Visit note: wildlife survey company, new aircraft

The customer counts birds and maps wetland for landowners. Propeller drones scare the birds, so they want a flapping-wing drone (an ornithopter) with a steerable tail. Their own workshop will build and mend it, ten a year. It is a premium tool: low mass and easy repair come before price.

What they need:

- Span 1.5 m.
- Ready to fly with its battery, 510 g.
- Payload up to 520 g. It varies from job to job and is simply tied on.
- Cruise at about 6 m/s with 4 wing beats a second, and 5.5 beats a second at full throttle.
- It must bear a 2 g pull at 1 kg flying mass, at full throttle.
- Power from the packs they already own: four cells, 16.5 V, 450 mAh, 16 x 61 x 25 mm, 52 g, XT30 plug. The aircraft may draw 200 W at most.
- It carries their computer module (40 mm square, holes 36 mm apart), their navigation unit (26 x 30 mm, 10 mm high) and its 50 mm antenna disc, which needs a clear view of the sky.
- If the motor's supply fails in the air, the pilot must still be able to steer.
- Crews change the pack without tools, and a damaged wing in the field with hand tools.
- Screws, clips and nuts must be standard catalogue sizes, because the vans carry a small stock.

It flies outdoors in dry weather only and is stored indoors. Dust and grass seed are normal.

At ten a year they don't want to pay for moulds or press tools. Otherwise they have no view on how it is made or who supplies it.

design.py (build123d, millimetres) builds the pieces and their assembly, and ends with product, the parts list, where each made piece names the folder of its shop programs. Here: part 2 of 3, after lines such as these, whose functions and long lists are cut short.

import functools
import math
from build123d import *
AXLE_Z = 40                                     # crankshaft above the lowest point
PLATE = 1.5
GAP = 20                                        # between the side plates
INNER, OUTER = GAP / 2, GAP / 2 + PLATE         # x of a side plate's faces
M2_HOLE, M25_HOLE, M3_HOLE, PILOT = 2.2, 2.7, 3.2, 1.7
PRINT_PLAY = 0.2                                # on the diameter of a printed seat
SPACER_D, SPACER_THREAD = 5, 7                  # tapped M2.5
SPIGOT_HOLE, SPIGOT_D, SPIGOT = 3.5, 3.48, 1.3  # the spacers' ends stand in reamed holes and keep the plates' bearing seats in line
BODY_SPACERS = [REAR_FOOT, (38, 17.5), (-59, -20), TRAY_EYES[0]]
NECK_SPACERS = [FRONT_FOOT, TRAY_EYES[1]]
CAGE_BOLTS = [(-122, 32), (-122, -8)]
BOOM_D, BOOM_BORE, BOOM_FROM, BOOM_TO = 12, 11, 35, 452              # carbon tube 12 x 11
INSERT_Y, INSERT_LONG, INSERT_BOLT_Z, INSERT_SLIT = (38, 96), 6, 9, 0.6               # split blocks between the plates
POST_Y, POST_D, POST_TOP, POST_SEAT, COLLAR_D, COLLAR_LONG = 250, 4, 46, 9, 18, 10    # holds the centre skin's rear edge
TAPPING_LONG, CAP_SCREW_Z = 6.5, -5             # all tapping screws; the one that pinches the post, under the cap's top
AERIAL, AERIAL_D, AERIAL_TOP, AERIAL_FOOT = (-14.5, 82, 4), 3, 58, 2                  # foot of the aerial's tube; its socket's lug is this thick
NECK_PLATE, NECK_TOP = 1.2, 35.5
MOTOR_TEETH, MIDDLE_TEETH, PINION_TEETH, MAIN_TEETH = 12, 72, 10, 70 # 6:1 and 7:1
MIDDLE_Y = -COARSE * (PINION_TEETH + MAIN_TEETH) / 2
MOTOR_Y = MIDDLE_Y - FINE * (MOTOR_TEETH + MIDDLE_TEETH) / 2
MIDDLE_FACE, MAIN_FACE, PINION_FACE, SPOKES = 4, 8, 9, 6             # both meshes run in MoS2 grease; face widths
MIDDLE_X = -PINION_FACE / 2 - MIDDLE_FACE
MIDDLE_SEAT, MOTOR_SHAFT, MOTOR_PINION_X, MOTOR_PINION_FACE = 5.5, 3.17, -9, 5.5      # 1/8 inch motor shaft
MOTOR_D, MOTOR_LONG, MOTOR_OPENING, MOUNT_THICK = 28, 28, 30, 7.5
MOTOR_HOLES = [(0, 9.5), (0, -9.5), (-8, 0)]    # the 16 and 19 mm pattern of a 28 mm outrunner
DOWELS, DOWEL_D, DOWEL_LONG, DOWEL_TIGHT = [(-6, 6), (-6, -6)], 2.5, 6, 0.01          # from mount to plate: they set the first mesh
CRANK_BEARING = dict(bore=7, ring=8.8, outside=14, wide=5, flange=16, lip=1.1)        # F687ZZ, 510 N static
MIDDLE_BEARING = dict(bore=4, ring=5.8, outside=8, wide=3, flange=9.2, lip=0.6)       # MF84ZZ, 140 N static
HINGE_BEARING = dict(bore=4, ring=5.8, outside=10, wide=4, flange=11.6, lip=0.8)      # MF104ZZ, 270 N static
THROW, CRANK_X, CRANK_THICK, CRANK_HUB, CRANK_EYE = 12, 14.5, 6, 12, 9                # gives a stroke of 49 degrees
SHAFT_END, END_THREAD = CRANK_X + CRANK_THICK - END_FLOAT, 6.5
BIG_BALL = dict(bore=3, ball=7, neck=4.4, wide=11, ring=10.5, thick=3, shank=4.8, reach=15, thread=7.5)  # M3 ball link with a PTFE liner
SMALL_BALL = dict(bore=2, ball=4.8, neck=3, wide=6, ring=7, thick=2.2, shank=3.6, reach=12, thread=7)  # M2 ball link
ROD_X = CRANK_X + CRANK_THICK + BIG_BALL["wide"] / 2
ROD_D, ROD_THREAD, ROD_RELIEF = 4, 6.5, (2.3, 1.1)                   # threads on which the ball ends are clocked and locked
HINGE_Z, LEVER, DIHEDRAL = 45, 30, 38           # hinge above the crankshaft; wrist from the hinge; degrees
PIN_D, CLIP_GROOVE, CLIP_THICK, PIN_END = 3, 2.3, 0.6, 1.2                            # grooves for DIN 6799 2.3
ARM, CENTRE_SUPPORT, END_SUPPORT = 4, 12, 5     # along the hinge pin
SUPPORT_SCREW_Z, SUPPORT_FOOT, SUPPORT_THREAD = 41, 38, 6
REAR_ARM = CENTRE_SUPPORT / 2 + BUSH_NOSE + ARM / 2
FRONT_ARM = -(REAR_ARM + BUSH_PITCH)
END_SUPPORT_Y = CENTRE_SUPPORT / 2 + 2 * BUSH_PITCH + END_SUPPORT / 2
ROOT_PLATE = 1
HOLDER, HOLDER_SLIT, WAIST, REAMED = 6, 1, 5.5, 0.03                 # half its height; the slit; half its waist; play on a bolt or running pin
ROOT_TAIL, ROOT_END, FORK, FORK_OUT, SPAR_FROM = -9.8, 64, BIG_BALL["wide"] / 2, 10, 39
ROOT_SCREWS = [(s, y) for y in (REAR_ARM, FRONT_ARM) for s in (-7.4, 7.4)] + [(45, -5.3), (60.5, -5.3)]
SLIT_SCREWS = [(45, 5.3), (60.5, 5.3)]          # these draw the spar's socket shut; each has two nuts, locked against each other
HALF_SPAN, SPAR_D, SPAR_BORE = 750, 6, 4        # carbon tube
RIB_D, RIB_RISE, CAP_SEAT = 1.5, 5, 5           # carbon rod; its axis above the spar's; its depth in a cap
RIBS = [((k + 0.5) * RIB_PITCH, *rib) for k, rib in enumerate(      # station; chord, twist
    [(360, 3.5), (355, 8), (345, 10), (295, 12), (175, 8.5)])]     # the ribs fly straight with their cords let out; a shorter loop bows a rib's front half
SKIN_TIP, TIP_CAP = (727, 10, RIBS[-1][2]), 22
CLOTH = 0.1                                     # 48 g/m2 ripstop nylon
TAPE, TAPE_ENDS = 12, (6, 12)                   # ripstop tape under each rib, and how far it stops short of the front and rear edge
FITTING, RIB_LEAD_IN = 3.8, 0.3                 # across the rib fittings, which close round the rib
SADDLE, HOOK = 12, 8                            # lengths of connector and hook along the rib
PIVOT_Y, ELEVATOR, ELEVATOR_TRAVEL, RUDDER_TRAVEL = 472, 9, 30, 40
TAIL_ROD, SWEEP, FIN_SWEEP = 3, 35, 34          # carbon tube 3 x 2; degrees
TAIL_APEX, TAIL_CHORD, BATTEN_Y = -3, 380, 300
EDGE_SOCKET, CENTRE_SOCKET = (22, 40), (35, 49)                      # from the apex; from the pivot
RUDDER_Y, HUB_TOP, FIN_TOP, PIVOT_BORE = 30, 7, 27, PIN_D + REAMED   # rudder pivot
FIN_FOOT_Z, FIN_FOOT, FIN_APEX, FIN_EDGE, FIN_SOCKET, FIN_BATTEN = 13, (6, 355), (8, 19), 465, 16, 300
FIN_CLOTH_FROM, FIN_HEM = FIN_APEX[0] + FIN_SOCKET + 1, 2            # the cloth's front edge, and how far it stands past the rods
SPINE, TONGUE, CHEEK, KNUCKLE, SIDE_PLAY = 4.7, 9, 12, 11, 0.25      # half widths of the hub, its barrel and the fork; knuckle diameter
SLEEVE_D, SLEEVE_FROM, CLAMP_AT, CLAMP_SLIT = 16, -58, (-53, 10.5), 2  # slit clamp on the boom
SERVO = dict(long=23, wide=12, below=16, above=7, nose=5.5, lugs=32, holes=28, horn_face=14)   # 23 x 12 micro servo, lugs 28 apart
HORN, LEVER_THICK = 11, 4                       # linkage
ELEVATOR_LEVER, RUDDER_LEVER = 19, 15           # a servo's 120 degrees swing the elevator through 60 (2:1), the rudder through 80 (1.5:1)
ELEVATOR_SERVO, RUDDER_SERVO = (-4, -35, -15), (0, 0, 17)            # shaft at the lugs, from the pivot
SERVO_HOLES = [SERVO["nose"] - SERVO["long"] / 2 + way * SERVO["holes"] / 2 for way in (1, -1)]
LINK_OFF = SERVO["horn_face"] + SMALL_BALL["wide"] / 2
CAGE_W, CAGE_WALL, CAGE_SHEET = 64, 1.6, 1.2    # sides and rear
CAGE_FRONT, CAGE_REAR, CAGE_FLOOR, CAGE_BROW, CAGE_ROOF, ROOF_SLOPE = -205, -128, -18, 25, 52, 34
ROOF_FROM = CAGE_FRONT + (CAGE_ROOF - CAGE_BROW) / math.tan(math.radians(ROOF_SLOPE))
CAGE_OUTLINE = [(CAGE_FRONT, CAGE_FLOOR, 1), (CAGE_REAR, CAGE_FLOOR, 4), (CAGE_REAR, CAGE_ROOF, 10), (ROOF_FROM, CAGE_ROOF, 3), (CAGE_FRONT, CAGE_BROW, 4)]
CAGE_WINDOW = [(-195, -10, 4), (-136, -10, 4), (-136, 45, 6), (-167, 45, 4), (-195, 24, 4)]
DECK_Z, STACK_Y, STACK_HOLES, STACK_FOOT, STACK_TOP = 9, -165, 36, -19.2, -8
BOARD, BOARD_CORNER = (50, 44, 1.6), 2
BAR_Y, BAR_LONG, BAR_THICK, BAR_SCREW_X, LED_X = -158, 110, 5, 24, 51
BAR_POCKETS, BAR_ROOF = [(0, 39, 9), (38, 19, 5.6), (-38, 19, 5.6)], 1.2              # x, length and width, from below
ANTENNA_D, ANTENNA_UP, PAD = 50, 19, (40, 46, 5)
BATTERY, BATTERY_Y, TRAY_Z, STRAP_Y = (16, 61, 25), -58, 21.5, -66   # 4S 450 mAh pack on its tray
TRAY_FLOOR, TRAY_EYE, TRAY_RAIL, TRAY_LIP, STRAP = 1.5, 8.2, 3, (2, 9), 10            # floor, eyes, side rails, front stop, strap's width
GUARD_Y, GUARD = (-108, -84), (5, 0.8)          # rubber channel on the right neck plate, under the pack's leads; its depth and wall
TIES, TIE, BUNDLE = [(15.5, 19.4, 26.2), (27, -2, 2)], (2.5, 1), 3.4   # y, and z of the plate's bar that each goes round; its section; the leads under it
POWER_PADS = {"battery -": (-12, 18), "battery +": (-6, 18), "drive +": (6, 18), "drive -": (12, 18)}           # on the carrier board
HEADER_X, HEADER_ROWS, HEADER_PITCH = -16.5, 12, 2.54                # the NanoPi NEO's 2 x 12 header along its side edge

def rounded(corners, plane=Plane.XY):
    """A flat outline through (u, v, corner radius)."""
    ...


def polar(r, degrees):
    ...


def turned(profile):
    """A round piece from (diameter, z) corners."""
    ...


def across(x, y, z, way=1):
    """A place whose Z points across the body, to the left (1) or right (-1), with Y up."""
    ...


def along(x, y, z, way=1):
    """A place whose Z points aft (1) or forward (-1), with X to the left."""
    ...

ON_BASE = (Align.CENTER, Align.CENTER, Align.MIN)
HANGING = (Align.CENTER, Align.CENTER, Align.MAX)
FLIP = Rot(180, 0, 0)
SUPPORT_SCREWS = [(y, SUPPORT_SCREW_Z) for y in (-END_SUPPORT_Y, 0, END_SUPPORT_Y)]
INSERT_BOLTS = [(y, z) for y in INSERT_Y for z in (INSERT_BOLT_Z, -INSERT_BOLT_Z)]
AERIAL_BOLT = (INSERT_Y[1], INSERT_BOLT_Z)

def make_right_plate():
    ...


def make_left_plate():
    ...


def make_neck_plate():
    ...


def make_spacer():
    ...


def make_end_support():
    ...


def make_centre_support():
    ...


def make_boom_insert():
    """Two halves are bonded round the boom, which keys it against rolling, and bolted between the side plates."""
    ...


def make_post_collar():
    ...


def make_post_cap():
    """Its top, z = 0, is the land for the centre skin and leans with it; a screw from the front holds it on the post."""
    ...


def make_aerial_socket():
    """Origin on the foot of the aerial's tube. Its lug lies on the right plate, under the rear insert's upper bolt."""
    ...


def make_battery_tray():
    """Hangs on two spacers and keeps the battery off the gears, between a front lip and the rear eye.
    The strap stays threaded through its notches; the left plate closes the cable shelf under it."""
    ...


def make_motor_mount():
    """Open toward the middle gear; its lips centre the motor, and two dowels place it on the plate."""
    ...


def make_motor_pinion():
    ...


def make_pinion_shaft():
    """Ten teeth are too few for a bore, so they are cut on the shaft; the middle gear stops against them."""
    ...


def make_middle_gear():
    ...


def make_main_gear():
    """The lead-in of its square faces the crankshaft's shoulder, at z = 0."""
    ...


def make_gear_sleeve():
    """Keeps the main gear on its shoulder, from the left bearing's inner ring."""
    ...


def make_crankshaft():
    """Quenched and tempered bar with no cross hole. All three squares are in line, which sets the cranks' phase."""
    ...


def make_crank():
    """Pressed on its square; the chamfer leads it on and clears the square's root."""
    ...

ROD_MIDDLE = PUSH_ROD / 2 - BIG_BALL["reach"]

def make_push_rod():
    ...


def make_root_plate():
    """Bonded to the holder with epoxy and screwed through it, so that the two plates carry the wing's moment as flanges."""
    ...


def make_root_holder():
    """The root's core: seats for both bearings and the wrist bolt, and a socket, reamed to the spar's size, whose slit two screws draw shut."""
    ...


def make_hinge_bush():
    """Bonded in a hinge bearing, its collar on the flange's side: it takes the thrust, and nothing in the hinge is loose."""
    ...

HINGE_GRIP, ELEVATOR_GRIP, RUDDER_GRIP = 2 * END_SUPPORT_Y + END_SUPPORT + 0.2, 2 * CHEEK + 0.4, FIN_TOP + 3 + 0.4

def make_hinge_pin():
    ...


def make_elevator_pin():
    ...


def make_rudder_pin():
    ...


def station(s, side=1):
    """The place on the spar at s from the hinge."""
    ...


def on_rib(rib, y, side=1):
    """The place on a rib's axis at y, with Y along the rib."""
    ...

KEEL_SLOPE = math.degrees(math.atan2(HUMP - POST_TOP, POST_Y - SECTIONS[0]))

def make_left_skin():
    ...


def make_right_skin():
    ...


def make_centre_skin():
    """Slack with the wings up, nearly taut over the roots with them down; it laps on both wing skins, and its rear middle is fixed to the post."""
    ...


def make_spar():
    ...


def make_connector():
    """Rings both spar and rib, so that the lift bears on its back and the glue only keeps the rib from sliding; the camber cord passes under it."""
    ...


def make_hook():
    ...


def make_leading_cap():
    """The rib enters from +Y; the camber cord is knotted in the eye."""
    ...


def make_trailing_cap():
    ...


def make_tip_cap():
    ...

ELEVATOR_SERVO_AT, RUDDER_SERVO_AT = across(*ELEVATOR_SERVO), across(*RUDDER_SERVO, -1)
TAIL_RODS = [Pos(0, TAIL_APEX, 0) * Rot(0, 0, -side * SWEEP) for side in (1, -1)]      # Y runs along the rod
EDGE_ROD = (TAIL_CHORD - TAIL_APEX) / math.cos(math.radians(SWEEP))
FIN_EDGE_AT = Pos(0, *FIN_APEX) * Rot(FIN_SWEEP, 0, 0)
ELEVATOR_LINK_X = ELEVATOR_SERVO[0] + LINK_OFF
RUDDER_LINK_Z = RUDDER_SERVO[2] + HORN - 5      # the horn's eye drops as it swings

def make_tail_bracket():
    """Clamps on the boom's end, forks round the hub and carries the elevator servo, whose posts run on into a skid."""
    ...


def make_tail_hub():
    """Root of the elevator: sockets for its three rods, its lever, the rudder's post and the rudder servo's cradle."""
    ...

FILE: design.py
def make_fin_root():
    """Origin on the rudder's axis, level with the elevator's pivot."""
    foot, lever_top = HUB_TOP + SIDE_PLAY, RUDDER_LINK_Z - SMALL_BALL["wide"] / 2
    mouth = [(FIN_EDGE_AT * Pos(0, FIN_SOCKET, z)).position for z in (-3, 3)]
    with BuildPart() as root:
        with Locations((0, 0, foot)):
            Cylinder(4, FIN_TOP - foot, align=ON_BASE)
        extrude(rounded([(0, foot, 0.5), (6, foot, 2), (10, FIN_FOOT_Z - 3, 2), (mouth[0].Y, FIN_FOOT_Z - 3, 1), (mouth[0].Y, mouth[0].Z, 1),
                         (mouth[1].Y, mouth[1].Z, 1), (6, FIN_TOP - 5, 2), (0, FIN_TOP - 5, 0.5)], Plane.YZ), 3, both=True)
        with BuildSketch(Plane.XY.offset(lever_top)):
            with Locations((-RUDDER_LEVER / 2, 0)):
                SlotCenterToCenter(RUDDER_LEVER, 6)
        extrude(amount=-LEVER_THICK)
        Hole(PIVOT_BORE / 2)
        with Locations((-RUDDER_LEVER, 0, 0)):
            Hole(M2_HOLE / 2)
        with Locations(along(0, FIN_FOOT[0], FIN_FOOT_Z), FIN_EDGE_AT * along(0, 0, 0)):
            Cylinder((TAIL_ROD + PRINT_PLAY) / 2, 25, align=ON_BASE, mode=Mode.SUBTRACT)
    return root.part


BATTEN_DROP = TAIL_ROD / 2 + RIB_D / 2 + 1.2    # the batten's axis under the rod's


def batten_clip(angle):
    """A rod lies in its open top at that angle to Y; the batten passes beneath along X."""
    with BuildPart() as clip:
        with Locations((0, 0, 0.8)):
            Cylinder(3.5, BATTEN_DROP + 2.8, align=HANGING)
        with BuildSketch(Plane.XZ.rotated((0, 0, -angle))):
            with Locations((0, 1)):
                SlotCenterToCenter(2, TAIL_ROD + PRINT_PLAY, rotation=90)
        extrude(amount=5, both=True, mode=Mode.SUBTRACT)
        with Locations(across(0, 0, -BATTEN_DROP)):
            Hole((RIB_D + PRINT_PLAY) / 2)
    return clip.part


def make_square_clip():
    return batten_clip(0)


def make_left_clip():
    return batten_clip(SWEEP)


def make_right_clip():
    return batten_clip(-SWEEP)


def tail_half_width(y):
    return (y - TAIL_APEX) * math.tan(math.radians(SWEEP))


def make_elevator_cloth():
    hem, front = 3, CENTRE_SOCKET[1] + 1
    half = [(4.5, front, 1), (5.5, 35, 1), (14, 26, 1), (20.5, 33, 1), (tail_half_width(33) + hem, 33, 0.5), (tail_half_width(TAIL_CHORD) + hem, TAIL_CHORD, 1)]
    with BuildPart() as cloth:
        extrude(rounded(half + [(-x, y, r) for x, y, r in half[::-1]]), CLOTH, dir=(0, 0, 1))
    return cloth.part


def fin_height(y):
    return FIN_APEX[1] + (y - FIN_APEX[0]) * math.tan(math.radians(FIN_SWEEP))


def make_fin_cloth():
    hem, front, peak = FIN_HEM, FIN_CLOTH_FROM, FIN_APEX[0] + polar(FIN_EDGE, FIN_SWEEP)[0]
    with BuildPart() as cloth:
        extrude(rounded([(front, FIN_FOOT_Z - hem, 1), (FIN_FOOT[1], FIN_FOOT_Z - hem, 1), (peak + 1, fin_height(peak + 1) + hem, 0.5), (front, fin_height(front) + hem, 1)]),
                CLOTH, dir=(0, 0, 1))
    return cloth.part


# ================================================================ head
STACK = [(x, STACK_Y + y) for x in (STACK_HOLES / 2, -STACK_HOLES / 2) for y in (STACK_HOLES / 2, -STACK_HOLES / 2)]
ROOF = Pos(0, CAGE_FRONT, CAGE_BROW) * Rot(ROOF_SLOPE, 0, 0)        # on the sloping roof's front edge, Y up the slope


def make_nose_cage():
    """Cut-out walls round the boards, open in front; two lugs reach back between the neck plates."""
    inside, long = CAGE_W - 2 * CAGE_WALL, CAGE_REAR - CAGE_FRONT
    room = [(CAGE_FRONT - 5, CAGE_FLOOR + CAGE_SHEET, 0.5), (CAGE_REAR - CAGE_WALL, CAGE_FLOOR + CAGE_SHEET, 3), (CAGE_REAR - CAGE_WALL, CAGE_ROOF - CAGE_SHEET, 9),
            (ROOF_FROM + 0.4, CAGE_ROOF - CAGE_SHEET, 2), (CAGE_FRONT + 4, CAGE_BROW + CAGE_SHEET, 0.5), (CAGE_FRONT + 4, CAGE_BROW - 4, 0.5), (CAGE_FRONT - 5, CAGE_BROW - 4, 0.5)]
    with BuildPart() as cage:
        extrude(rounded(CAGE_OUTLINE, Plane.YZ), CAGE_W / 2, both=True)
        extrude(rounded(room, Plane.YZ), inside / 2, both=True, mode=Mode.SUBTRACT)
        extrude(rounded(CAGE_WINDOW, Plane.YZ), CAGE_W / 2, both=True, mode=Mode.SUBTRACT)
        with Locations((0, CAGE_FRONT + 6, DECK_Z)):                 # deck for the navigation unit: a T from wall to walls
            Box(inside + 1, 8, CAGE_SHEET, align=ON_BASE)
        with Locations((0, CAGE_FRONT + long / 2 + 1, DECK_Z)):
            Box(16, long - 4, CAGE_SHEET, align=ON_BASE)
        with BuildSketch(Plane.XY.offset(CAGE_FLOOR)):               # windows in the floor
            with Locations((0, STACK_Y - 4)):
                RectangleRounded(STACK_HOLES - 8, 56, 4)
            with Locations((-20, STACK_Y), (20, STACK_Y)):
                RectangleRounded(16, HEADER_ROWS * HEADER_PITCH + 0.6, 0.6)
        extrude(amount=CAGE_SHEET, mode=Mode.SUBTRACT)
        with BuildSketch(Plane.XZ.offset(-CAGE_REAR)):               # windows in the rear wall
            with Locations((-20, 17), (20, 17)):
                RectangleRounded(13, 46, 3)
            with Locations((0, 0.5)):
                RectangleRounded(20, 8, 2)
            with Locations((0, 18)):
                RectangleRounded(20, 16, 3)
        extrude(amount=CAGE_WALL + 0.5, mode=Mode.SUBTRACT)
        with BuildSketch(Plane.XY.offset(CAGE_BROW)):                # windows in the roof, over the board's screws
            with Locations((0, STACK_Y + 1.5)), GridLocations(STACK_HOLES / 2, STACK_HOLES + 3, 3, 2):
                RectangleRounded(14, 14, 3)
        extrude(amount=CAGE_ROOF, mode=Mode.SUBTRACT)
        with Locations(*[(x, y, STACK_FOOT) for x, y in STACK]):
            Cylinder(2.6, STACK_TOP - STACK_FOOT, align=ON_BASE)
            Cylinder(PILOT / 2, STACK_TOP - STACK_FOOT, align=ON_BASE, mode=Mode.SUBTRACT)
        with Locations((BAR_SCREW_X, BAR_Y, CAGE_ROOF), (-BAR_SCREW_X, BAR_Y, CAGE_ROOF)):
            Cylinder(2.6, 6, align=HANGING)
            Cylinder(PILOT / 2, 6, align=HANGING, mode=Mode.SUBTRACT)
        for y, z in CAGE_BOLTS:
            with Locations((0, (y + CAGE_REAR - 1) / 2, z)):
                Box(2 * OUTER, y - CAGE_REAR + 1, 7)
            with Locations(across(0, y, z)):
                Cylinder(3.5, 2 * OUTER)
                Hole(M3_HOLE / 2 + 0.05)
    return cage.part


def make_marker_bar():
    with BuildPart() as bar:
        half = [(20, 6, 30), (BAR_LONG / 2, 3.5, 2)]
        corners = half + [(x, -y, r) for x, y, r in half[::-1]]
        extrude(rounded(corners + [(-x, -y, r) for x, y, r in corners]), BAR_THICK, dir=(0, 0, 1))
        with BuildSketch():
            for x, long, wide in BAR_POCKETS:
                with Locations((x, 0)):
                    RectangleRounded(long, wide, 2)
        extrude(amount=BAR_THICK - BAR_ROOF, mode=Mode.SUBTRACT)
        with Locations((BAR_SCREW_X, 0, BAR_THICK), (-BAR_SCREW_X, 0, BAR_THICK)):
            CounterBoreHole(2.4 / 2, 2.4, 3)
        with Locations((LED_X, 0), (-LED_X, 0)):
            Hole(1.6)
    return bar.part


def make_antenna_pad():
    with BuildPart() as pad:
        with BuildSketch():
            RectangleRounded(*PAD[:2], 1.5)
        extrude(amount=PAD[2])
    return pad.part


def make_carrier_board():
    with BuildPart() as board:
        with BuildSketch():
            RectangleRounded(*BOARD[:2], BOARD_CORNER)
            with GridLocations(STACK_HOLES, STACK_HOLES, 2, 2):
                Circle(M25_HOLE / 2, mode=Mode.SUBTRACT)
            with Locations(*POWER_PADS.values()):
                Circle(2.15 / 2, mode=Mode.SUBTRACT)                 # solder eyes of the 18 AWG power leads
        extrude(amount=BOARD[2])
    return board.part


# ================================================================ bought parts
def screw(d, long, button=False):
    """ISO 4762, or ISO 7380 with a button head."""
    head, high = ({2.5: 4.7, 3: 5.7}[d], 0.55 * d) if button else ({2: 3.8, 2.5: 4.5, 3: 5.5}[d], d)
    with BuildPart() as part:
        Cylinder(head / 2, high, align=ON_BASE)
        fillet(part.edges().sort_by(Axis.Z)[-1], 0.8 * high if button else 0.1 * d)
        Cylinder(d / 2, long, align=HANGING)
        chamfer(part.edges().sort_by(Axis.Z)[0], 0.12 * d)
        with BuildSketch(Plane.XY.offset(high)):
            RegularPolygon((0.3 if button else 0.4) * d, 6, major_radius=False)
        extrude(amount=-0.55 * high, mode=Mode.SUBTRACT)
    return part.part


def make_tapping_screw():
    with BuildPart() as part:
        add(turned([(0, -TAPPING_LONG), (0.4, -TAPPING_LONG), (2.2, 1.8 - TAPPING_LONG), (2.2, 0), (4.2, 0), (4.2, 1), (2.8, 1.8), (0, 1.8)]))
        with Locations((0, 0, 1.8)), PolarLocations(0, 2, angular_range=180):
            Box(2, 0.5, 1, align=HANGING, mode=Mode.SUBTRACT)
    return part.part


def nut(d, flats, high, insert=0.0):
    with BuildPart() as part:
        with BuildSketch():
            RegularPolygon(flats / 2, 6, major_radius=False)
        extrude(amount=high)
        if insert:
            Cylinder(flats / 2 - 0.15, high + insert, align=ON_BASE)
        Hole(d / 2)
    return part.part


def tube(d, long, bore=0.0):
    with BuildPart() as part:
        Cylinder(d / 2, long, align=ON_BASE)
        if bore:
            Hole(bore / 2)
    return part.part


def stud(d, long):
    with BuildPart() as part:
        Cylinder(d / 2, long, align=HANGING)
    return part.part


def make_e_clip():
    """DIN 6799 2.3, open toward -X."""
    with BuildPart() as clip:
        with BuildSketch():
            Circle(3)
            Circle(CLIP_GROOVE / 2, mode=Mode.SUBTRACT)
            Polygon((0, 0.97), (-1, 0.97), (-3, 1.7), (-3, -1.7), (-1, -0.97), (0, -0.97), align=None, mode=Mode.SUBTRACT)
        extrude(amount=CLIP_THICK)
    return clip.part


def inner_ring(bore, ring, wide, lip=0.0, **_):
    return turned([(bore, -lip), (ring, -lip), (ring, wide - lip), (bore, wide - lip)])


def outer_ring(ring, outside, wide, flange=0.0, lip=0.0, **_):
    """z = 0 is the face of the flange that bears on the plate."""
    collar = [(flange, -lip), (flange, 0), (outside, 0)] if flange else [(outside, 0)]
    return turned([(ring + 0.1, -lip), *collar, (outside, wide - lip), (ring + 0.1, wide - lip)])


def link_ball(bore, ball, neck, wide, **_):
    with BuildPart() as part:
        Sphere(ball / 2)
        waist = math.sqrt(ball ** 2 - neck ** 2) / 2
        half = [(neck, waist + 0.3), (neck + 0.8, wide / 2), (0, wide / 2)]
        add(turned([(d, -z) for d, z in half[::-1]] + half))
        Hole(bore / 2)
    return part.part


def link_end(bore, ball, ring, thick, shank, reach, thread, **_):
    """The eye lies about Z, the tapped shank runs along X."""
    with BuildPart() as part:
        Cylinder(ring / 2, thick)
        with Locations((ring / 2, 0, 0)):
            Box(ring / 2 + 1, shank, thick)
        with Locations(across(reach, 0, 0)):
            Cylinder(shank / 2, thread + 0.8, align=HANGING)
            Cylinder(bore / 2, thread, align=HANGING, mode=Mode.SUBTRACT)
        Sphere(ball / 2 + 0.03, mode=Mode.SUBTRACT)
    return part.part


def make_motor_stator():
    """z = 0 is the mounting face."""
    with BuildPart() as stator:
        Cylinder(MOTOR_D / 2, 5, align=ON_BASE)
        Cylinder(11, MOTOR_LONG - 6, align=ON_BASE)
        Hole(MOTOR_SHAFT / 2 + 0.03)
        with Locations(*MOTOR_HOLES, (8, 0)):
            Cylinder(3 / 2, 4.5, align=ON_BASE, mode=Mode.SUBTRACT)
        with PolarLocations(9.5, 4, 45):
            Cylinder(2.2, 3, align=ON_BASE, mode=Mode.SUBTRACT)     # vents
    return stator.part


def make_motor_rotor():
    with BuildPart() as rotor:
        add(turned([(0, -6.5), (MOTOR_SHAFT, -6.5), (MOTOR_SHAFT, MOTOR_LONG - 5.9), (6, MOTOR_LONG - 5.9), (6, MOTOR_LONG - 2), (22.6, MOTOR_LONG - 4), (22.6, 5.5),
                    (MOTOR_D, 5.5), (MOTOR_D, MOTOR_LONG - 3), (MOTOR_D - 6, MOTOR_LONG), (0, MOTOR_LONG)]))
        with Locations((0, 0, MOTOR_LONG)), PolarLocations(7.5, 6):
            Cylinder(2.2, 5, align=HANGING, mode=Mode.SUBTRACT)
    return rotor.part


def make_servo_case():
    """Z is the shaft, z = 0 the underside of the lugs."""
    middle = SERVO["nose"] - SERVO["long"] / 2
    with BuildPart() as case:
        with Locations((middle, 0, -SERVO["below"])):
            Box(SERVO["long"], SERVO["wide"], SERVO["below"] + SERVO["above"], align=ON_BASE)
        fillet(case.edges().filter_by(Axis.Z), 1)
        with Locations((middle, 0, 0)):
            Box(SERVO["lugs"], SERVO["wide"] - 2, 2, align=ON_BASE)
        Cylinder(SERVO["nose"] - 0.2, 10, align=ON_BASE)
        with Locations((0, 0, SERVO["above"])):
            Cylinder(2.45, 3, align=ON_BASE, mode=Mode.SUBTRACT)
        with Locations(*[(x, 0) for x in SERVO_HOLES]):
            Hole(2.3 / 2)
    return case.part


def make_servo_horn():
    with BuildPart() as horn:
        with BuildSketch(Plane.XY.offset(SERVO["horn_face"] - 2)):
            Circle(3)
            with Locations((0, 2)):
                SlotCenterToCenter(2 * HORN - 4, 5, rotation=90)
            with Locations((0, HORN)):
                Circle(1.05, mode=Mode.SUBTRACT)
        extrude(amount=2)
        with Locations((0, 0, SERVO["above"] + 0.05)):
            Cylinder(2.4, SERVO["horn_face"] - SERVO["above"] - 1, align=ON_BASE)
    return horn.part


def block(size, radius=1.0):
    with BuildPart() as part:
        Box(*size, align=ON_BASE)
        fillet(part.edges(), radius)
    return part.part


def band(wide, high, broad, thick):
    """A strap or cable tie, drawn tight round a rectangle."""
    with BuildPart() as loop:
        with BuildSketch():
            RectangleRounded(wide + 2 * thick, high + 2 * thick, thick)
            Rectangle(wide, high, mode=Mode.SUBTRACT)
        extrude(amount=broad / 2, both=True)
    return loop.part


def rib_tape(chord):
    """Wraps a rib from below and sticks to the cloth on both sides of it; its three lengths stop at the connector and the hook. Y runs along the rib."""
    r, top = RIB_D / 2, FITTING / 2
    reach = r + (TAPE - math.pi * r) / 2 - top
    with BuildPart() as tape:
        with BuildSketch(Plane.XZ.offset(chord / 4 - TAPE_ENDS[0])):
            Circle(r + CLOTH)
            Rectangle(RIB_D + 2 * CLOTH, top, align=(Align.CENTER, Align.MIN))
            with Locations((0, top)):
                Rectangle(2 * reach, CLOTH, align=(Align.CENTER, Align.MAX))
            Circle(r, mode=Mode.SUBTRACT)
            Rectangle(RIB_D, top, align=(Align.CENTER, Align.MIN), mode=Mode.SUBTRACT)
        extrude(amount=sum(TAPE_ENDS) - chord)
        for y, long in ((0, SADDLE), (chord / 4, HOOK)):
            with Locations((0, y, 0)):
                Box(TAPE, long + 1, 2 * FITTING, mode=Mode.SUBTRACT)
    return tape.part


def make_fin_hem():
    """Doubles the fin's cloth along its foot."""
    with BuildPart() as hem:
        with Locations(((FIN_CLOTH_FROM + FIN_FOOT[1]) / 2 + TAPE / 2, FIN_FOOT_Z - FIN_HEM + TAPE / 2)):
            Box(FIN_FOOT[1] - FIN_CLOTH_FROM - TAPE - 2, TAPE, CLOTH, align=ON_BASE)
    return hem.part


def make_aerial_tube():
    long = AERIAL_TOP - AERIAL[2]
    return turned([(2, 0), (AERIAL_D, 0), (AERIAL_D, long - 4), (AERIAL_D + 1, long - 4), (AERIAL_D + 1, long - 0.5), (AERIAL_D, long), (0, long), (0, long - 1), (2, long - 1)])


def make_edge_guard():
    """A U of rubber over the neck plate's edge, at z = 0."""
    deep, wall = GUARD
    with BuildPart() as guard:
        with BuildSketch(Plane.XZ):
            with Locations((0, (2 * wall - deep) / 2)):
                RectangleRounded(NECK_PLATE + 2 * wall, deep + 2 * wall, wall / 2)
            Rectangle(NECK_PLATE, deep + 1, align=(Align.CENTER, Align.MAX), mode=Mode.SUBTRACT)
        extrude(amount=(GUARD_Y[1] - GUARD_Y[0]) / 2, both=True)
    return guard.part


def make_grommet():
    """Lines the boom's front mouth."""
    return turned([(8, -1), (BOOM_D, -1), (BOOM_D, 0), (BOOM_BORE, 0), (BOOM_BORE, 5), (7.4, 5), (7.4, -0.4)])


def make_computer():
    """Hangs parts down: z = 0 is the bare side, which carries the header up to the carrier board."""
    with BuildPart() as computer:
        with BuildSketch():
            RectangleRounded(40, 40, 1.5)
            with GridLocations(STACK_HOLES, STACK_HOLES, 2, 2):
                Circle(1.25, mode=Mode.SUBTRACT)
        extrude(amount=-1.6)
        with Locations((HEADER_X, 0, 0)):
            Box(2 * HEADER_PITCH, HEADER_ROWS * HEADER_PITCH, HEADER_PITCH, align=ON_BASE)
        with Locations((0, 0, -1.6)):
            with Locations((-2, -13)):
                Box(16, 21, 13.5, align=HANGING)                    # RJ45 socket
            with Locations((10.5, -13)):
                Box(6, 19, 13.5, align=HANGING)                     # USB socket
            with Locations((5, 8)):
                Box(14, 14, 1.5, align=HANGING)
        with Locations((-2, -23.5, -9)):
            Box(11.8, 24, 7, mode=Mode.SUBTRACT)
        with Locations((10.5, -22.5, -8.4)):
            Box(4.6, 18, 12, mode=Mode.SUBTRACT)
    return computer.part


def make_navigation_unit():
    with BuildPart() as unit:
        Box(26, 30, 7, align=ON_BASE)
        Box(22, 24, 10, align=ON_BASE)
    return unit.part


def make_antenna():
    return turned([(0, 0), (ANTENNA_D - 2, 0), (ANTENNA_D, 1), (ANTENNA_D, 4), (ANTENNA_D - 2, 5), (ANTENNA_D - 10, 5), (ANTENNA_D - 10.6, 4.6), (0, 4.6)])


def make_led():
    with BuildPart() as led:
        add(turned([(0, 0), (3.8, 0), (3.8, 1), (3, 1), (3, 3.7), (0, 3.7)]))
        with Locations((0, 0, 3.7)):
            Sphere(1.48)
        with Locations((1.2, 0), (-1.2, 0)):
            Box(0.5, 0.5, 4, align=HANGING)
    return led.part


# ================================================================ places
BODY = Pos(0, 0, AXLE_Z)
SIDES = (1, -1)                                 # left, right
WING = {side: BODY * Pos(0, 0, HINGE_Z) * Rot(0, -side * DIHEDRAL, 0) for side in SIDES}
ROOT = {1: WING[1], -1: Rot(0, 0, 180) * WING[1]}                    # the right root is the left one turned about
TAIL = BODY * Pos(0, PIVOT_Y, 0)
HUB = TAIL * Rot(ELEVATOR, 0, 0)
FIN = HUB * Pos(0, RUDDER_Y, 0)
FIN_FLAT = FIN * Plane((0, 0, FIN_FOOT_Z), x_dir=(0, 0, 1), z_dir=(-1, 0, 0)).location    # X up the fin, Y aft, Z toward its cloth


def horn_angle():
    _, y, z = ELEVATOR_SERVO
    link = math.dist((y, z - HORN), (0, -ELEVATOR_LEVER))
    eye = polar(ELEVATOR_LEVER, ELEVATOR - 90)
    far = math.dist((y, z), eye)
    return math.degrees(math.atan2(eye[1] - z, eye[0] - y) - math.acos((HORN ** 2 + far ** 2 - link ** 2) / (2 * HORN * far))) - 90


HORNS = [TAIL * ELEVATOR_SERVO_AT * Rot(0, 0, horn_angle()), HUB * RUDDER_SERVO_AT]
BIG_BALLS = [place for side in SIDES for place in (BODY * across(side * ROD_X, 0, THROW, side), ROOT[side] * along(LEVER, 0, 0, -side))]
SMALL_BALLS = [HORNS[0] * Pos(0, HORN, LINK_OFF), HUB * across(ELEVATOR_LINK_X, 0, -ELEVATOR_LEVER),
               HORNS[1] * Pos(0, HORN, LINK_OFF), FIN * Pos(-RUDDER_LEVER, 0, RUDDER_LINK_Z)]


def toward(ball, other):
    """The place of the link end on this ball: its shank points at the other ball."""
    way, axis = (other.position - ball.position).normalized(), ball.z_axis.direction
    return Plane(ball.position, x_dir=way, z_dir=axis - way * axis.dot(way)).location


def link_ends(balls):
    return [toward(balls[k], balls[k ^ 1]) for k in range(len(balls))]


def link_middles(balls):
    return [Plane((a.position + b.position) / 2, z_dir=b.position - a.position).location for a, b in zip(balls[::2], balls[1::2])]


LINK_ROD = [20, 16]                             # M2 studs of the elevator and rudder links
PLUGS = [BODY * Pos(-CAGE_W / 2 - 3.5, -152, 11) * Rot(50, 0, 0), BODY * Pos(-9, -146, -33) * Rot(0, 0, 20) * Rot(100, 0, 0)]
BALANCE_PLUG = BODY * Pos(-24, -58, -17) * Rot(0, -20, 0) * Rot(-90, 0, 0)
RECEIVER = BODY * across(-OUTER, 50, 25, -1) * Rot(0, 0, 35)

if __name__ == "__main__":
    spacer, insert, end_support, crank, push_rod, neck_plate = make_spacer(), make_boom_insert(), make_end_support(), make_crank(), make_push_rod(), make_neck_plate()
    root_plate, root_holder, bush, e_clip = make_root_plate(), make_root_holder(), make_hinge_bush(), make_e_clip()
    spar, ribs, connector, hook, tip_cap = make_spar(), [tube(RIB_D, rib[1] + 2 * CAP_SEAT + 1) for rib in RIBS], make_connector(), make_hook(), make_tip_cap()
    leading_cap, trailing_cap, square_clip, left_clip = make_leading_cap(), make_trailing_cap(), make_square_clip(), make_left_clip()
    crank_inner, middle_inner, hinge_inner = (inner_ring(**b) for b in (CRANK_BEARING, MIDDLE_BEARING, HINGE_BEARING))
    crank_outer, middle_outer, hinge_outer = (outer_ring(**b) for b in (CRANK_BEARING, MIDDLE_BEARING, HINGE_BEARING))
    big_ball, big_end, small_ball, small_end = link_ball(**BIG_BALL), link_end(**BIG_BALL), link_ball(**SMALL_BALL), link_end(**SMALL_BALL)
    body_screw, motor_screw, end_screw = screw(2.5, 6), screw(3, 12, True), screw(3, 6, True)
    m2x10, m2x12, m2x16, m2x20, m3x30, crank_pin, wrist_bolt = (screw(*size) for size in ((2, 10), (2, 12), (2, 16), (2, 20), (3, 30), (3, 16), (3, 25)))
    m2_nut, lock_nut, washer, body_washer, tapping_screw = nut(2, 4, 1.6), nut(3, 5.5, 2.4, 1.6), tube(7, 0.5, 3.2), tube(6, 0.5, 2.7), make_tapping_screw()
    servo_case, servo_horn, led, plug = make_servo_case(), make_servo_horn(), make_led(), block((5.2, 10.2, 21))
    edge_rod, tapes = tube(TAIL_ROD, EDGE_ROD - EDGE_SOCKET[0], 2), [rib_tape(rib[1]) for rib in RIBS]
    dowel = tube(DOWEL_D, DOWEL_LONG)

    hinge_bearings = [ROOT[side] * along(0, y + out * ARM / 2, 0, -out) for side in SIDES for y, out in ((REAR_ARM, 1), (FRONT_ARM, -1))]      # flanges outward
    pins = [(BODY * along(0, 0, HINGE_Z) * Rot(0, 0, -90), HINGE_GRIP), (TAIL * across(0, 0, 0) * Rot(0, 0, -90), ELEVATOR_GRIP),
            (FIN * Pos(0, 0, (FIN_TOP - 3) / 2), RUDDER_GRIP)]
    all_ribs = [(WING[side], rib, side) for side in SIDES for rib in RIBS]
    rib_at = lambda k: [WING[side] * on_rib(RIBS[k], -RIBS[k][1] / 4 - CAP_SEAT - 0.5, side) * along(0, 0, 0) for side in SIDES]
    tape_at = lambda k: [WING[side] * on_rib(RIBS[k], 0, side) for side in SIDES]
    batten_half, fin_batten = tail_half_width(BATTEN_Y), fin_height(FIN_BATTEN) - FIN_FOOT_Z
    plate_face, root_face = OUTER + NECK_PLATE, HOLDER + ROOT_PLATE
    ball_half = SMALL_BALL["wide"] / 2
    ties = [BODY * along((OUTER + INNER - BUNDLE) / 2, y, (low + high) / 2) * band(PLATE + BUNDLE, high - low, *TIE) for y, low, high in TIES]

    assembly = Compound(children=[
        BODY * across(-OUTER, 0, 0) * make_right_plate(),  # Right plate-1
        BODY * across(INNER, 0, 0) * make_left_plate(),  # Left plate-1
        *[BODY * across(x, 0, 0) * neck_plate for x in (OUTER, -plate_face)],  # Neck plate
        *[BODY * across(-INNER, y, z) * spacer for y, z in BODY_SPACERS + NECK_SPACERS],  # Spacer
        *[BODY * along(0, y + END_SUPPORT / 2, HINGE_Z, -1) * end_support for y in (-END_SUPPORT_Y, END_SUPPORT_Y)],  # End support
        BODY * along(0, CENTRE_SUPPORT / 2, HINGE_Z, -1) * make_centre_support(),  # Centre support-1
        *[BODY * across(side * OUTER, y, z, side) * body_washer for side in SIDES for y, z in BODY_SPACERS],  # Body washer
        *[BODY * across(side * (OUTER + lift), y, z, side) * body_screw for holes, lift in ((BODY_SPACERS, 0.5), (SUPPORT_SCREWS, 0)) for side in SIDES for y, z in holes],  # Body screw
        *[BODY * across(side * plate_face, y, z, side) * body_screw for side in SIDES for y, z in NECK_SPACERS],  # Neck screw
        BODY * make_battery_tray(),  # Battery tray-1
        BODY * along(0, BOOM_FROM, 0) * tube(BOOM_D, BOOM_TO - BOOM_FROM, BOOM_BORE),  # Boom-1
        *[BODY * along(0, y - INSERT_LONG / 2, 0) * Rot(0, 0, turn) * insert for turn in (0, 180) for y in INSERT_Y],  # Boom insert
        *[BODY * across(-OUTER, y, z, -1) * m3x30 for y, z in INSERT_BOLTS if (y, z) != AERIAL_BOLT],  # Insert bolt

        BODY * across(-OUTER - AERIAL_FOOT, *AERIAL_BOLT, -1) * m3x30,  # Aerial bolt-1
        BODY * Pos(*AERIAL) * make_aerial_socket(),  # Aerial socket-1
        BODY * Pos(*AERIAL) * make_aerial_tube(),  # Aerial tube-1
        *[BODY * across(OUTER, y, z) * lock_nut for y, z in INSERT_BOLTS],  # Insert nut
        BODY * along(0, POST_Y, 0, -1) * make_post_collar(),  # Post collar-1
        BODY * Pos(0, POST_Y, BOOM_D / 2 + 1) * tube(POST_D, POST_TOP - BOOM_D / 2 - 3, 3),  # Post-1
        BODY * Pos(0, POST_Y, POST_TOP) * Rot(-KEEL_SLOPE, 0, 0) * make_post_cap(),  # Post cap-1
        BODY * along(0, POST_Y - POST_D / 2 - TAPPING_LONG, POST_TOP + CAP_SCREW_Z, -1) * tapping_screw,  # Cap screw-1

        BODY * across(-INNER, MOTOR_Y, 0) * make_motor_mount(),  # Motor mount-1
        *[BODY * across(-OUTER, MOTOR_Y + y, z) * dowel for y, z in DOWELS],  # Mount dowel
        BODY * across(MOUNT_THICK - INNER, MOTOR_Y, 0) * make_motor_stator(),  # Motor stator-1
        BODY * across(MOUNT_THICK - INNER, MOTOR_Y, 0) * make_motor_rotor(),  # Motor rotor-1
        *[BODY * across(-OUTER, MOTOR_Y + y, z, -1) * motor_screw for y, z in MOTOR_HOLES],  # Motor screw
        BODY * across(MOTOR_PINION_X, MOTOR_Y, 0) * Rot(0, 0, 180 / MOTOR_TEETH) * make_motor_pinion(),  # Motor pinion-1
        BODY * across(0, MIDDLE_Y, 0) * Rot(0, 0, 180 / PINION_TEETH) * make_pinion_shaft(),  # Pinion shaft-1
        BODY * across(MIDDLE_X, MIDDLE_Y, 0) * make_middle_gear(),  # Middle gear-1
        *[BODY * across(side * INNER, MIDDLE_Y, 0, side) * middle_outer for side in SIDES],  # Middle bearing outer
        *[BODY * across(side * INNER, MIDDLE_Y, 0, side) * middle_inner for side in SIDES],  # Middle bearing inner
        BODY * across(0, 0, 0) * make_crankshaft(),  # Crankshaft-1
        BODY * across(-MAIN_FACE / 2, 0, 0) * make_main_gear(),  # Main gear-1
        BODY * across(MAIN_FACE / 2, 0, 0) * make_gear_sleeve(),  # Gear sleeve-1
        *[BODY * across(side * INNER, 0, 0, side) * crank_outer for side in SIDES],  # Crank bearing outer
        *[BODY * across(side * INNER, 0, 0, side) * crank_inner for side in SIDES],  # Crank bearing inner
        *[BODY * across(side * CRANK_X, 0, 0, side) * crank for side in SIDES],  # Crank
        *[BODY * across(side * (CRANK_X + CRANK_THICK), 0, 0, side) * washer for side in SIDES],  # Crank washer
        *[BODY * across(side * (CRANK_X + CRANK_THICK + 0.5), 0, 0, side) * end_screw for side in SIDES],  # Crank screw
        *[ball * Pos(0, 0, FORK) * crank_pin for ball in BIG_BALLS[::2]],  # Crank pin
        *[ball * big_ball for ball in BIG_BALLS],  # Rod ball
        *[end * big_end for end in link_ends(BIG_BALLS)],  # Rod end
        *[middle * push_rod for middle in link_middles(BIG_BALLS)],  # Push rod

        pins[0][0] * make_hinge_pin(),  # Hinge pin-1
        *[place * Pos(0, 0, -HINGE_BEARING["lip"]) * bush for place in hinge_bearings],  # Hinge bush
        *[place * hinge_outer for place in hinge_bearings],  # Hinge bearing outer
        *[place * hinge_inner for place in hinge_bearings],  # Hinge bearing inner
        *[ROOT[side] * Pos(0, 0, z) * root_plate for side in SIDES for z in (-root_face, HOLDER)],  # Root plate
        *[ROOT[side] * root_holder for side in SIDES],  # Root holder
        *[ROOT[side] * Pos(s, y, root_face) * m2x16 for side in SIDES for s, y in ROOT_SCREWS],  # Root screw
        *[ROOT[side] * Pos(s, y, -root_face) * FLIP * m2_nut for side in SIDES for s, y in ROOT_SCREWS],  # Root nut
        *[ROOT[side] * Pos(s, y, root_face) * m2x20 for side in SIDES for s, y in SLIT_SCREWS],  # Slit screw
        *[ROOT[side] * Pos(s, y, -root_face - under) * FLIP * m2_nut for side in SIDES for s, y in SLIT_SCREWS for under in (0, 1.6)],  # Slit nut
        *[ball * Pos(0, 0, FORK_OUT) * wrist_bolt for ball in BIG_BALLS[1::2]],  # Wrist bolt
        *[ball * FLIP * Pos(0, 0, FORK_OUT) * lock_nut for ball in BIG_BALLS[1::2]],  # Wrist nut

        *[ROOT[side] * spar for side in SIDES],  # Spar
        *[ROOT[side] * station(HALF_SPAN - TIP_CAP / 2) * across(-TIP_CAP / 2, 0, 0) * tip_cap for side in SIDES],  # Tip cap
        *[place * ribs[0] for place in rib_at(0)],  # Rib A
        *[place * ribs[1] for place in rib_at(1)],  # Rib B
        *[place * ribs[2] for place in rib_at(2)],  # Rib C
        *[place * ribs[3] for place in rib_at(3)],  # Rib D
        *[place * ribs[4] for place in rib_at(4)],  # Rib E
        *[place * tapes[0] for place in tape_at(0)],  # Tape A
        *[place * tapes[1] for place in tape_at(1)],  # Tape B
        *[place * tapes[2] for place in tape_at(2)],  # Tape C
        *[place * tapes[3] for place in tape_at(3)],  # Tape D
        *[place * tapes[4] for place in tape_at(4)],  # Tape E
        *[wing * on_rib(rib, 0, side) * Pos(0, 0, -RIB_RISE) * connector for wing, rib, side in all_ribs],  # Connector
        *[wing * on_rib(rib, rib[1] / 4, side) * hook for wing, rib, side in all_ribs],  # Hook
        *[wing * on_rib(rib, -rib[1] / 4 - 0.5, side) * leading_cap for wing, rib, side in all_ribs],  # Leading cap
        *[wing * on_rib(rib, 3 * rib[1] / 4 + 0.5, side) * along(0, 0, 0) * trailing_cap for wing, rib, side in all_ribs],  # Trailing cap
        WING[1] * make_left_skin(),  # Left skin-1
        WING[-1] * make_right_skin(),  # Right skin-1
        BODY * make_centre_skin(),  # Centre skin-1

        TAIL * make_tail_bracket(),  # Tail bracket-1
        TAIL * across(-4, *CLAMP_AT, -1) * m2x10,  # Clamp screw-1
        TAIL * across(4, *CLAMP_AT) * m2_nut,  # Clamp nut-1
        HUB * make_tail_hub(),  # Tail hub-1
        pins[1][0] * make_elevator_pin(),  # Elevator pin-1
        pins[2][0] * make_rudder_pin(),  # Rudder pin-1
        *[place * end * Pos(0, 0, grip / 2 + 0.05) * e_clip for place, grip in pins for end in (Pos(), FLIP)],  # E-clip
        *[place * servo_case for place in (TAIL * ELEVATOR_SERVO_AT, HUB * RUDDER_SERVO_AT)],  # Servo case
        *[place * servo_horn for place in HORNS],  # Servo horn
        *[place * Pos(x, 0, 2) * tapping_screw for place in (TAIL * ELEVATOR_SERVO_AT, HUB * RUDDER_SERVO_AT) for x in SERVO_HOLES],  # Servo screw
        *[ball * small_ball for ball in SMALL_BALLS],  # Link ball
        *[end * small_end for end in link_ends(SMALL_BALLS)],  # Link end
        link_middles(SMALL_BALLS)[0] * Pos(0, 0, LINK_ROD[0] / 2) * stud(2, LINK_ROD[0]),  # Elevator link-1
        link_middles(SMALL_BALLS)[1] * Pos(0, 0, LINK_ROD[1] / 2) * stud(2, LINK_ROD[1]),  # Rudder link-1
        *[end * across(SMALL_BALL["reach"], 0, 0) * m2_nut for end in link_ends(SMALL_BALLS)],  # Jam nut
        *[ball * Pos(0, 0, ball_half) * m2x10 for ball in SMALL_BALLS[::2]],  # Horn screw
        *[ball * Pos(0, 0, ball_half) * m2x12 for ball in SMALL_BALLS[1::2]],  # Lever screw
        *[ball * FLIP * Pos(0, 0, ball_half + grip) * m2_nut for ball, grip in zip(SMALL_BALLS, (2, LEVER_THICK) * 2)],  # Link nut
        *[HUB * rod * along(0, EDGE_SOCKET[0], 0) * edge_rod for rod in TAIL_RODS],  # Edge rod
        HUB * along(0, CENTRE_SOCKET[0], 0) * tube(TAIL_ROD, TAIL_CHORD - CENTRE_SOCKET[0], 2),  # Centre rod-1
        HUB * across(-batten_half - 4, BATTEN_Y, -BATTEN_DROP) * tube(RIB_D, 2 * batten_half + 8),  # Elevator batten-1
        HUB * Pos(0, 0, TAIL_ROD / 2) * make_elevator_cloth(),  # Elevator cloth-1
        FIN * make_fin_root(),  # Fin root-1
        FIN * along(0, FIN_FOOT[0], FIN_FOOT_Z) * tube(TAIL_ROD, FIN_FOOT[1] - FIN_FOOT[0], 2),  # Fin foot-1
        FIN * FIN_EDGE_AT * along(0, 0, 0) * tube(TAIL_ROD, FIN_EDGE, 2),  # Fin edge-1
        FIN_FLAT * across(-4, FIN_BATTEN, -BATTEN_DROP) * tube(RIB_D, fin_batten + 8),  # Fin batten-1
        FIN * across(-TAIL_ROD / 2 - CLOTH, 0, 0) * make_fin_cloth(),  # Fin cloth-1
        FIN * across(-TAIL_ROD / 2 - 2 * CLOTH, 0, 0) * make_fin_hem(),  # Fin hem-1
        *[place * square_clip for place in (HUB * Pos(0, BATTEN_Y, 0), FIN_FLAT * Pos(0, FIN_BATTEN, 0))],  # Square clip
        *[place * left_clip for place in (HUB * Pos(batten_half, BATTEN_Y, 0), FIN_FLAT * Pos(fin_batten, FIN_BATTEN, 0))],  # Left clip
        HUB * Pos(-batten_half, BATTEN_Y, 0) * make_right_clip(),  # Right clip-1

        BODY * make_nose_cage(),  # Nose cage-1
        *[BODY * across(-plate_face, y, z, -1) * m3x30 for y, z in CAGE_BOLTS],  # Cage bolt
        *[BODY * across(plate_face, y, z) * lock_nut for y, z in CAGE_BOLTS],  # Cage nut
        BODY * Pos(0, STACK_Y, STACK_TOP) * make_carrier_board(),  # Carrier board-1
        BODY * Pos(0, STACK_Y, STACK_FOOT) * make_computer(),  # Computer-1
        *[BODY * Pos(x, y, STACK_TOP + BOARD[2]) * tapping_screw for x, y in STACK],  # Board screw
        *[BODY * Pos(x, y, STACK_FOOT - 1.6) * FLIP * tapping_screw for x, y in STACK],  # Board screw
        BODY * Pos(0, STACK_Y, DECK_Z + CAGE_SHEET) * make_navigation_unit(),  # Navigation unit-1
        BODY * ROOF * Pos(0, ANTENNA_UP - 4, 0) * make_antenna_pad(),  # Antenna pad-1
        BODY * ROOF * Pos(0, ANTENNA_UP + 2, PAD[2]) * make_antenna(),  # Antenna-1
        BODY * Pos(0, BAR_Y, CAGE_ROOF) * make_marker_bar(),  # Marker bar-1
        *[BODY * Pos(side * BAR_SCREW_X, BAR_Y, CAGE_ROOF + 2) * tapping_screw for side in SIDES],  # Bar screw
        *[BODY * Pos(side * LED_X, BAR_Y, CAGE_ROOF + BAR_THICK) * led for side in SIDES],  # Marker LED
        BODY * Pos(0, BATTERY_Y, TRAY_Z) * block(BATTERY, 2),  # Battery-1
        BODY * along(0, STRAP_Y, TRAY_Z + (BATTERY[2] - TRAY_FLOOR) / 2) * band(BATTERY[0], BATTERY[2] + TRAY_FLOOR, STRAP, 0.7),  # Battery strap-1
        BODY * Pos(-OUTER - NECK_PLATE / 2, sum(GUARD_Y) / 2, NECK_TOP) * make_edge_guard(),  # Edge guard-1
        ties[0],  # Upper tie-1
        ties[1],  # Lower tie-1
        BODY * along(0, BOOM_FROM, 0) * make_grommet(),  # Grommet-1
        BODY * across(OUTER, -100, 8, -1) * block((35, 17, 6)),  # Speed controller-1
        RECEIVER * block((24, 16, 6)),  # Receiver-1
        *[place * Pos(0, 0, -10.5) * plug for place in PLUGS],  # Power plug
        BALANCE_PLUG * Pos(0, 0, -4) * block((5.7, 14.8, 8), 0.4),  # Balance plug-1
    ])

    def copies(name, *numbers):
        return [f"{name}-{n}" for n in numbers]

    def run(name, first, last):
        return copies(name, *range(first, last + 1))

    def point(place, *offset):
        return [round(v, 3) for v in (place * Pos(*offset)).position]

    def way(place, *direction):
        return [round(v, 5) for v in (place * Pos(*direction)).position - place.position]

    def put(what, source, travel):
        return {"put": [what] if isinstance(what, str) else what, "from": list(source), "travel": travel}

    def made(material, finish, **more):
        return {"material": material, "finish": finish, **more}

    def unit(name, finish, grams, material="steel", **more):
        return {"bought": name, "finish": finish, "material": material, "grams": grams, **more}

    def carbon(kind, d, bore, long):
        """Stock that is bought cut to length; it weighs 1.55 g/cm3."""
        size = f"tube {d:g} x {bore:g}" if bore else f"rod {d:g}"
        return unit(f"{kind} carbon {size}", "#1c1c1c plastic", round(1.55e-3 * math.pi / 4 * (d ** 2 - bore ** 2) * long, 1), "carbon fibre")

    def thread(male, d, start, end):
        return {"male": male, "d": d, "pitch": {2: 0.4, 2.5: 0.45, 3: 0.5}[d], "from": list(start), "to": list(end)}

    def support_threads(thick):
        z = SUPPORT_SCREW_Z - HINGE_Z
        return [thread(False, 2.5, (side * INNER, z, thick / 2), (side * (INNER - SUPPORT_THREAD), z, thick / 2)) for side in SIDES]

    def end_thread(size):
        return [thread(False, size["bore"], (size["reach"], 0, 0), (size["reach"] - size["thread"], 0, 0))]

    LEFT, RIGHT, UP, DOWN, AFT, AHEAD = (1, 0, 0), (-1, 0, 0), (0, 0, 1), (0, 0, -1), (0, 1, 0), (0, -1, 0)
    BLACK, CLOTH_COLOUR = "#161616 plastic", "#d6ccd6 fabric"
    SHEET, PLA, NYLON = made("aluminium 7075-T6", "#161616 anodised aluminium"), made("PLA", BLACK), made("PA12", BLACK)
    RIB_NAMES, TAPE_NAMES = ([f"{name} {letter}" for letter in "ABCDE"] for name in ("Rib", "Tape"))
    MOTOR, SERVO_NAME = "brushless outrunner motor 28 x 28, 1130 rpm/V, 16.8 V 150 W", "digital micro servo 23 x 12 x 27, 7 V 1.2 A, 0.5 N m, metal gears, with horn"

    made_pieces = {
        "Right plate": SHEET, "Left plate": SHEET, "Neck plate": SHEET, "Root plate": SHEET,
        "Spacer": made("aluminium 6061-T6", "#7a1f3a anodised aluminium", threads=[thread(False, 2.5, (0, 0, end), (0, 0, end + inward * SPACER_THREAD)) for end, inward in ((-SPIGOT, 1), (GAP + SPIGOT, -1))]),
        "End support": made("aluminium 6061-T6", "aluminium", threads=support_threads(END_SUPPORT)),
        "Centre support": made("aluminium 6061-T6", "aluminium", threads=support_threads(CENTRE_SUPPORT)),
        **{name: made("aluminium 6061-T6", "aluminium") for name in ("Motor mount", "Gear sleeve")},
        "Motor pinion": made("alloy steel 42CrMo4", "steel"), "Pinion shaft": made("alloy steel 42CrMo4", "steel"),
        **{name: made("aluminium 7075-T6", "#55524a anodised aluminium") for name in ("Middle gear", "Main gear")},
        "Crankshaft": made("alloy steel 42CrMo4", "steel", threads=[thread(False, 3, (0, 0, side * SHAFT_END), (0, 0, side * (SHAFT_END - END_THREAD))) for side in SIDES]),
        "Crank": made("aluminium 7075-T6", "aluminium", threads=[thread(False, 3, (0, THROW, CRANK_THICK), (0, THROW, 0))]),
        "Push rod": made("stainless steel 303", "stainless steel", threads=[thread(True, 3, (0, 0, side * (ROD_MIDDLE + ROD_THREAD)), (0, 0, side * (ROD_MIDDLE + ROD_RELIEF[1]))) for side in SIDES]),
        **{name: made("stainless steel 303", "stainless steel") for name in ("Hinge pin", "Elevator pin", "Rudder pin")},
        "Hinge bush": made("brass C360", "brass"),
        **{name: PLA for name in ("Post cap", "Aerial socket", "Connector", "Hook", "Leading cap", "Trailing cap",
                                  "Square clip", "Left clip", "Right clip", "Marker bar")},
        "Post collar": made("PLA", "#55555a plastic"), "Tip cap": made("PLA", "#8a8488 plastic"),
        **{name: NYLON for name in ("Root holder", "Boom insert", "Nose cage", "Battery tray", "Tail bracket", "Tail hub", "Fin root")},
        **{name: made("fabric", CLOTH_COLOUR) for name in ("Left skin", "Right skin", "Centre skin", "Elevator cloth", "Fin cloth")},
        "Antenna pad": made("foam", "#cdbf9f plastic"), "Carrier board": made("FR4", BLACK),
    }
    standard = {"Body screw": "ISO4762 M2.5x6", "Body washer": "ISO7089 M2.5", "Neck screw": "ISO4762 M2.5x6", "Motor screw": "ISO7380 M3x12", "Crank screw": "ISO7380 M3x6",
                "Insert bolt": "ISO4762 M3x30", "Aerial bolt": "ISO4762 M3x30", "Root screw": "ISO4762 M2x16", "Slit screw": "ISO4762 M2x20", "Lever screw": "ISO4762 M2x12", "Horn screw": "ISO4762 M2x10", "Clamp screw": "ISO4762 M2x10",
                "Cage bolt": "ISO4762 M3x30", "Crank pin": "ISO4762 M3x16", "Wrist bolt": "ISO4762 M3x25", "Wrist nut": "ISO10511 M3", "Crank washer": "ISO7089 M3",
                "Cage nut": "ISO10511 M3", "Insert nut": "ISO10511 M3", **{f"{use} nut": "ISO4032 M2" for use in ("Root", "Slit", "Link", "Jam", "Clamp")},
                "Mount dowel": f"ISO2338 {DOWEL_D}x{DOWEL_LONG}",
                **{f"{use} screw": "TAPPING 2.2x6.5" for use in ("Servo", "Board", "Bar", "Cap")}, "E-clip": "DIN6799 2.3",
                "Elevator link": f"ROD M2x{LINK_ROD[0]}", "Rudder link": f"ROD M2x{LINK_ROD[1]}", "Marker LED": "LED 3"}
    units = {
        "Motor stator": unit(MOTOR, BLACK, 24, threads=[thread(False, 3, (x, y, 0), (x, y, 4.5)) for x, y in MOTOR_HOLES]),
        "Motor rotor": unit(MOTOR, "#4b2170 paint", 18),
        **{f"{use} bearing {ring}": unit(name, "steel", grams * share) for ring, share in (("outer", 0.65), ("inner", 0.35)) for use, name, grams in (
            ("Crank", "flanged ball bearing F687ZZ 7x14x5", 3.2), ("Middle", "flanged ball bearing MF84ZZ 4x8x3", 0.65), ("Hinge", "flanged ball bearing MF104ZZ 4x10x4", 1.5))},
        "Rod ball": unit("PTFE-lined ball link M3", "steel", 1.3), "Rod end": unit("PTFE-lined ball link M3", "aluminium", 0.7, "aluminium", threads=end_thread(BIG_BALL)),
        "Link ball": unit("ball link M2", "brass", 0.4, "brass"), "Link end": unit("ball link M2", BLACK, 0.2, "PA6", threads=end_thread(SMALL_BALL)),
        "Servo case": unit(SERVO_NAME, BLACK, 14, "ABS"), "Servo horn": unit(SERVO_NAME, "white plastic", 1, "PA6"),
        "Boom": carbon("woven", BOOM_D, BOOM_BORE, BOOM_TO - BOOM_FROM), "Spar": carbon("woven", SPAR_D, SPAR_BORE, HALF_SPAN - SPAR_FROM),
        "Post": carbon("pultruded", POST_D, 3, POST_TOP - BOOM_D / 2),
        **{name: carbon("pultruded", RIB_D, 0, long) for name, long in (
            *zip(RIB_NAMES, (rib[1] + 2 * CAP_SEAT for rib in RIBS)), ("Elevator batten", 2 * batten_half), ("Fin batten", fin_batten))},
        **{name: carbon("pultruded", TAIL_ROD, 2, long) for name, long in (
            ("Edge rod", EDGE_ROD - EDGE_SOCKET[0]), ("Centre rod", TAIL_CHORD - CENTRE_SOCKET[0]), ("Fin foot", FIN_FOOT[1] - FIN_FOOT[0]), ("Fin edge", FIN_EDGE))},
        **{name: unit("cable tie 2.5 x 100", BLACK, 0.1, "PA6") for name in ("Upper tie", "Lower tie")},
        **{name: unit(f"self-adhesive ripstop tape {TAPE} mm", CLOTH_COLOUR, round(70e-6 * TAPE * (rib[1] - sum(TAPE_ENDS)), 2), "fabric") for name, rib in zip(TAPE_NAMES, RIBS)},
        "Fin hem": unit(f"self-adhesive ripstop tape {TAPE} mm", CLOTH_COLOUR, 0.3, "fabric"),
        "Aerial tube": unit(f"aerial tube {AERIAL_D} x 2 with cap", BLACK, 0.3, "PA6"),
        "Grommet": unit(f"rubber grommet for an {BOOM_BORE} mm bore", "black rubber", 0.4, "rubber"),
        "Edge guard": unit(f"rubber edge channel for {NECK_PLATE} mm sheet", "black rubber", 0.4, "rubber"),
        "Battery": unit("LiPo battery 4S 450 mAh 75C, 14.8 V", "#8f989e plastic", 52, "plastic"),
        "Battery strap": unit("hook-and-loop strap 10 x 120", "black fabric", 1, "fabric"),
        "Speed controller": unit("brushless speed controller 16.8 V 30 A with low-voltage cut-off", "#2a2218 plastic", 7, "plastic"),
        "Computer": unit("NanoPi NEO computer module 5 V 2 W", "steel", 14, "FR4"),
        "Navigation unit": unit("VN-200 GNSS and inertial module 3.3 V 0.4 W", "#3a3030 plastic", 10, "FR4"),
        "Antenna": unit("GNSS patch antenna, 50 mm disc", "#c9bfae plastic", 14, "plastic"),
        "Receiver": unit("2.4 GHz radio receiver module 5 V", "#e6dfd0 plastic", 3, "plastic"),
        "Power plug": unit("XT30 plug and socket, 15 A", "#f0c010 plastic", 2, "PA6"), "Balance plug": unit("JST XH plug, 5 poles", "white plastic", 0.4, "PA6"),
    }

    def wing_copies(n):
        """All that swings with the left (1) or right (2) wing."""
        fittings = [c for name in ("Connector", "Hook", "Leading cap", "Trailing cap") for c in run(name, 5 * n - 4, 5 * n)]
        return [*(f"{name}-{n}" for name in ("Root holder", "Wrist bolt", "Wrist nut", "Spar", "Tip cap", *RIB_NAMES, *TAPE_NAMES)), skin(n), f"Rod ball-{2 * n}",
                *run("Root plate", 2 * n - 1, 2 * n), *run("Hinge bearing outer", 2 * n - 1, 2 * n), *run("Root screw", 6 * n - 5, 6 * n), *run("Root nut", 6 * n - 5, 6 * n),
                *run("Slit screw", 2 * n - 1, 2 * n), *run("Slit nut", 4 * n - 3, 4 * n), *fittings]

    def skin(n):
        return ("Left skin-1", "Right skin-1")[n - 1]

    def wing_joins(n):
        joins = [[f"Root holder-{n}", f"Spar-{n}", "clamp"], [f"Tip cap-{n}", f"Spar-{n}", "glue"], [skin(n), f"Spar-{n}", "glue"], ["Centre skin-1", skin(n), "glue"]]
        joins += [[c, f"Root holder-{n}", "glue"] for name in ("Hinge bearing outer", "Root plate") for c in run(name, 2 * n - 1, 2 * n)]
        joins += [[f"Hinge bush-{k}", f"Hinge bearing inner-{k}", "glue"] for k in (2 * n - 1, 2 * n)]
        joins += [[f"Root screw-{k}", f"Root nut-{k}", "glue"] for k in range(6 * n - 5, 6 * n + 1)]      # locking compound
        for k, (rib, tape) in enumerate(zip(RIB_NAMES, TAPE_NAMES), 5 * n - 4):
            joins += [[f"Connector-{k}", f"Spar-{n}", "glue"], [f"{tape}-{n}", f"{rib}-{n}", "glue"], [f"{tape}-{n}", skin(n), "glue"]]
            joins += [[f"{name}-{k}", f"{rib}-{n}", "glue"] for name in ("Connector", "Hook", "Leading cap", "Trailing cap")]
            joins += [[skin(n), f"{name}-{k}", "glue"] for name in ("Connector", "Hook")]
        return joins

    def link_steps(name, kind, middle, first, balls):
        """Both ball ends are screwed onto the rod between them, against its shoulders or its jam nuts."""
        outward = {first + k: way(toward(balls[first - 1 + k], balls[first - k]), *RIGHT) for k in (0, 1)}
        nuts = [put(f"Jam nut-{n}", out, 10) for n, out in outward.items() if kind == "Link"]
        return {"group": name, "steps": [{"put": [middle]}, *nuts, *[put([f"{kind} end-{n}", f"{kind} ball-{n}"], out, 10) for n, out in outward.items()]]}
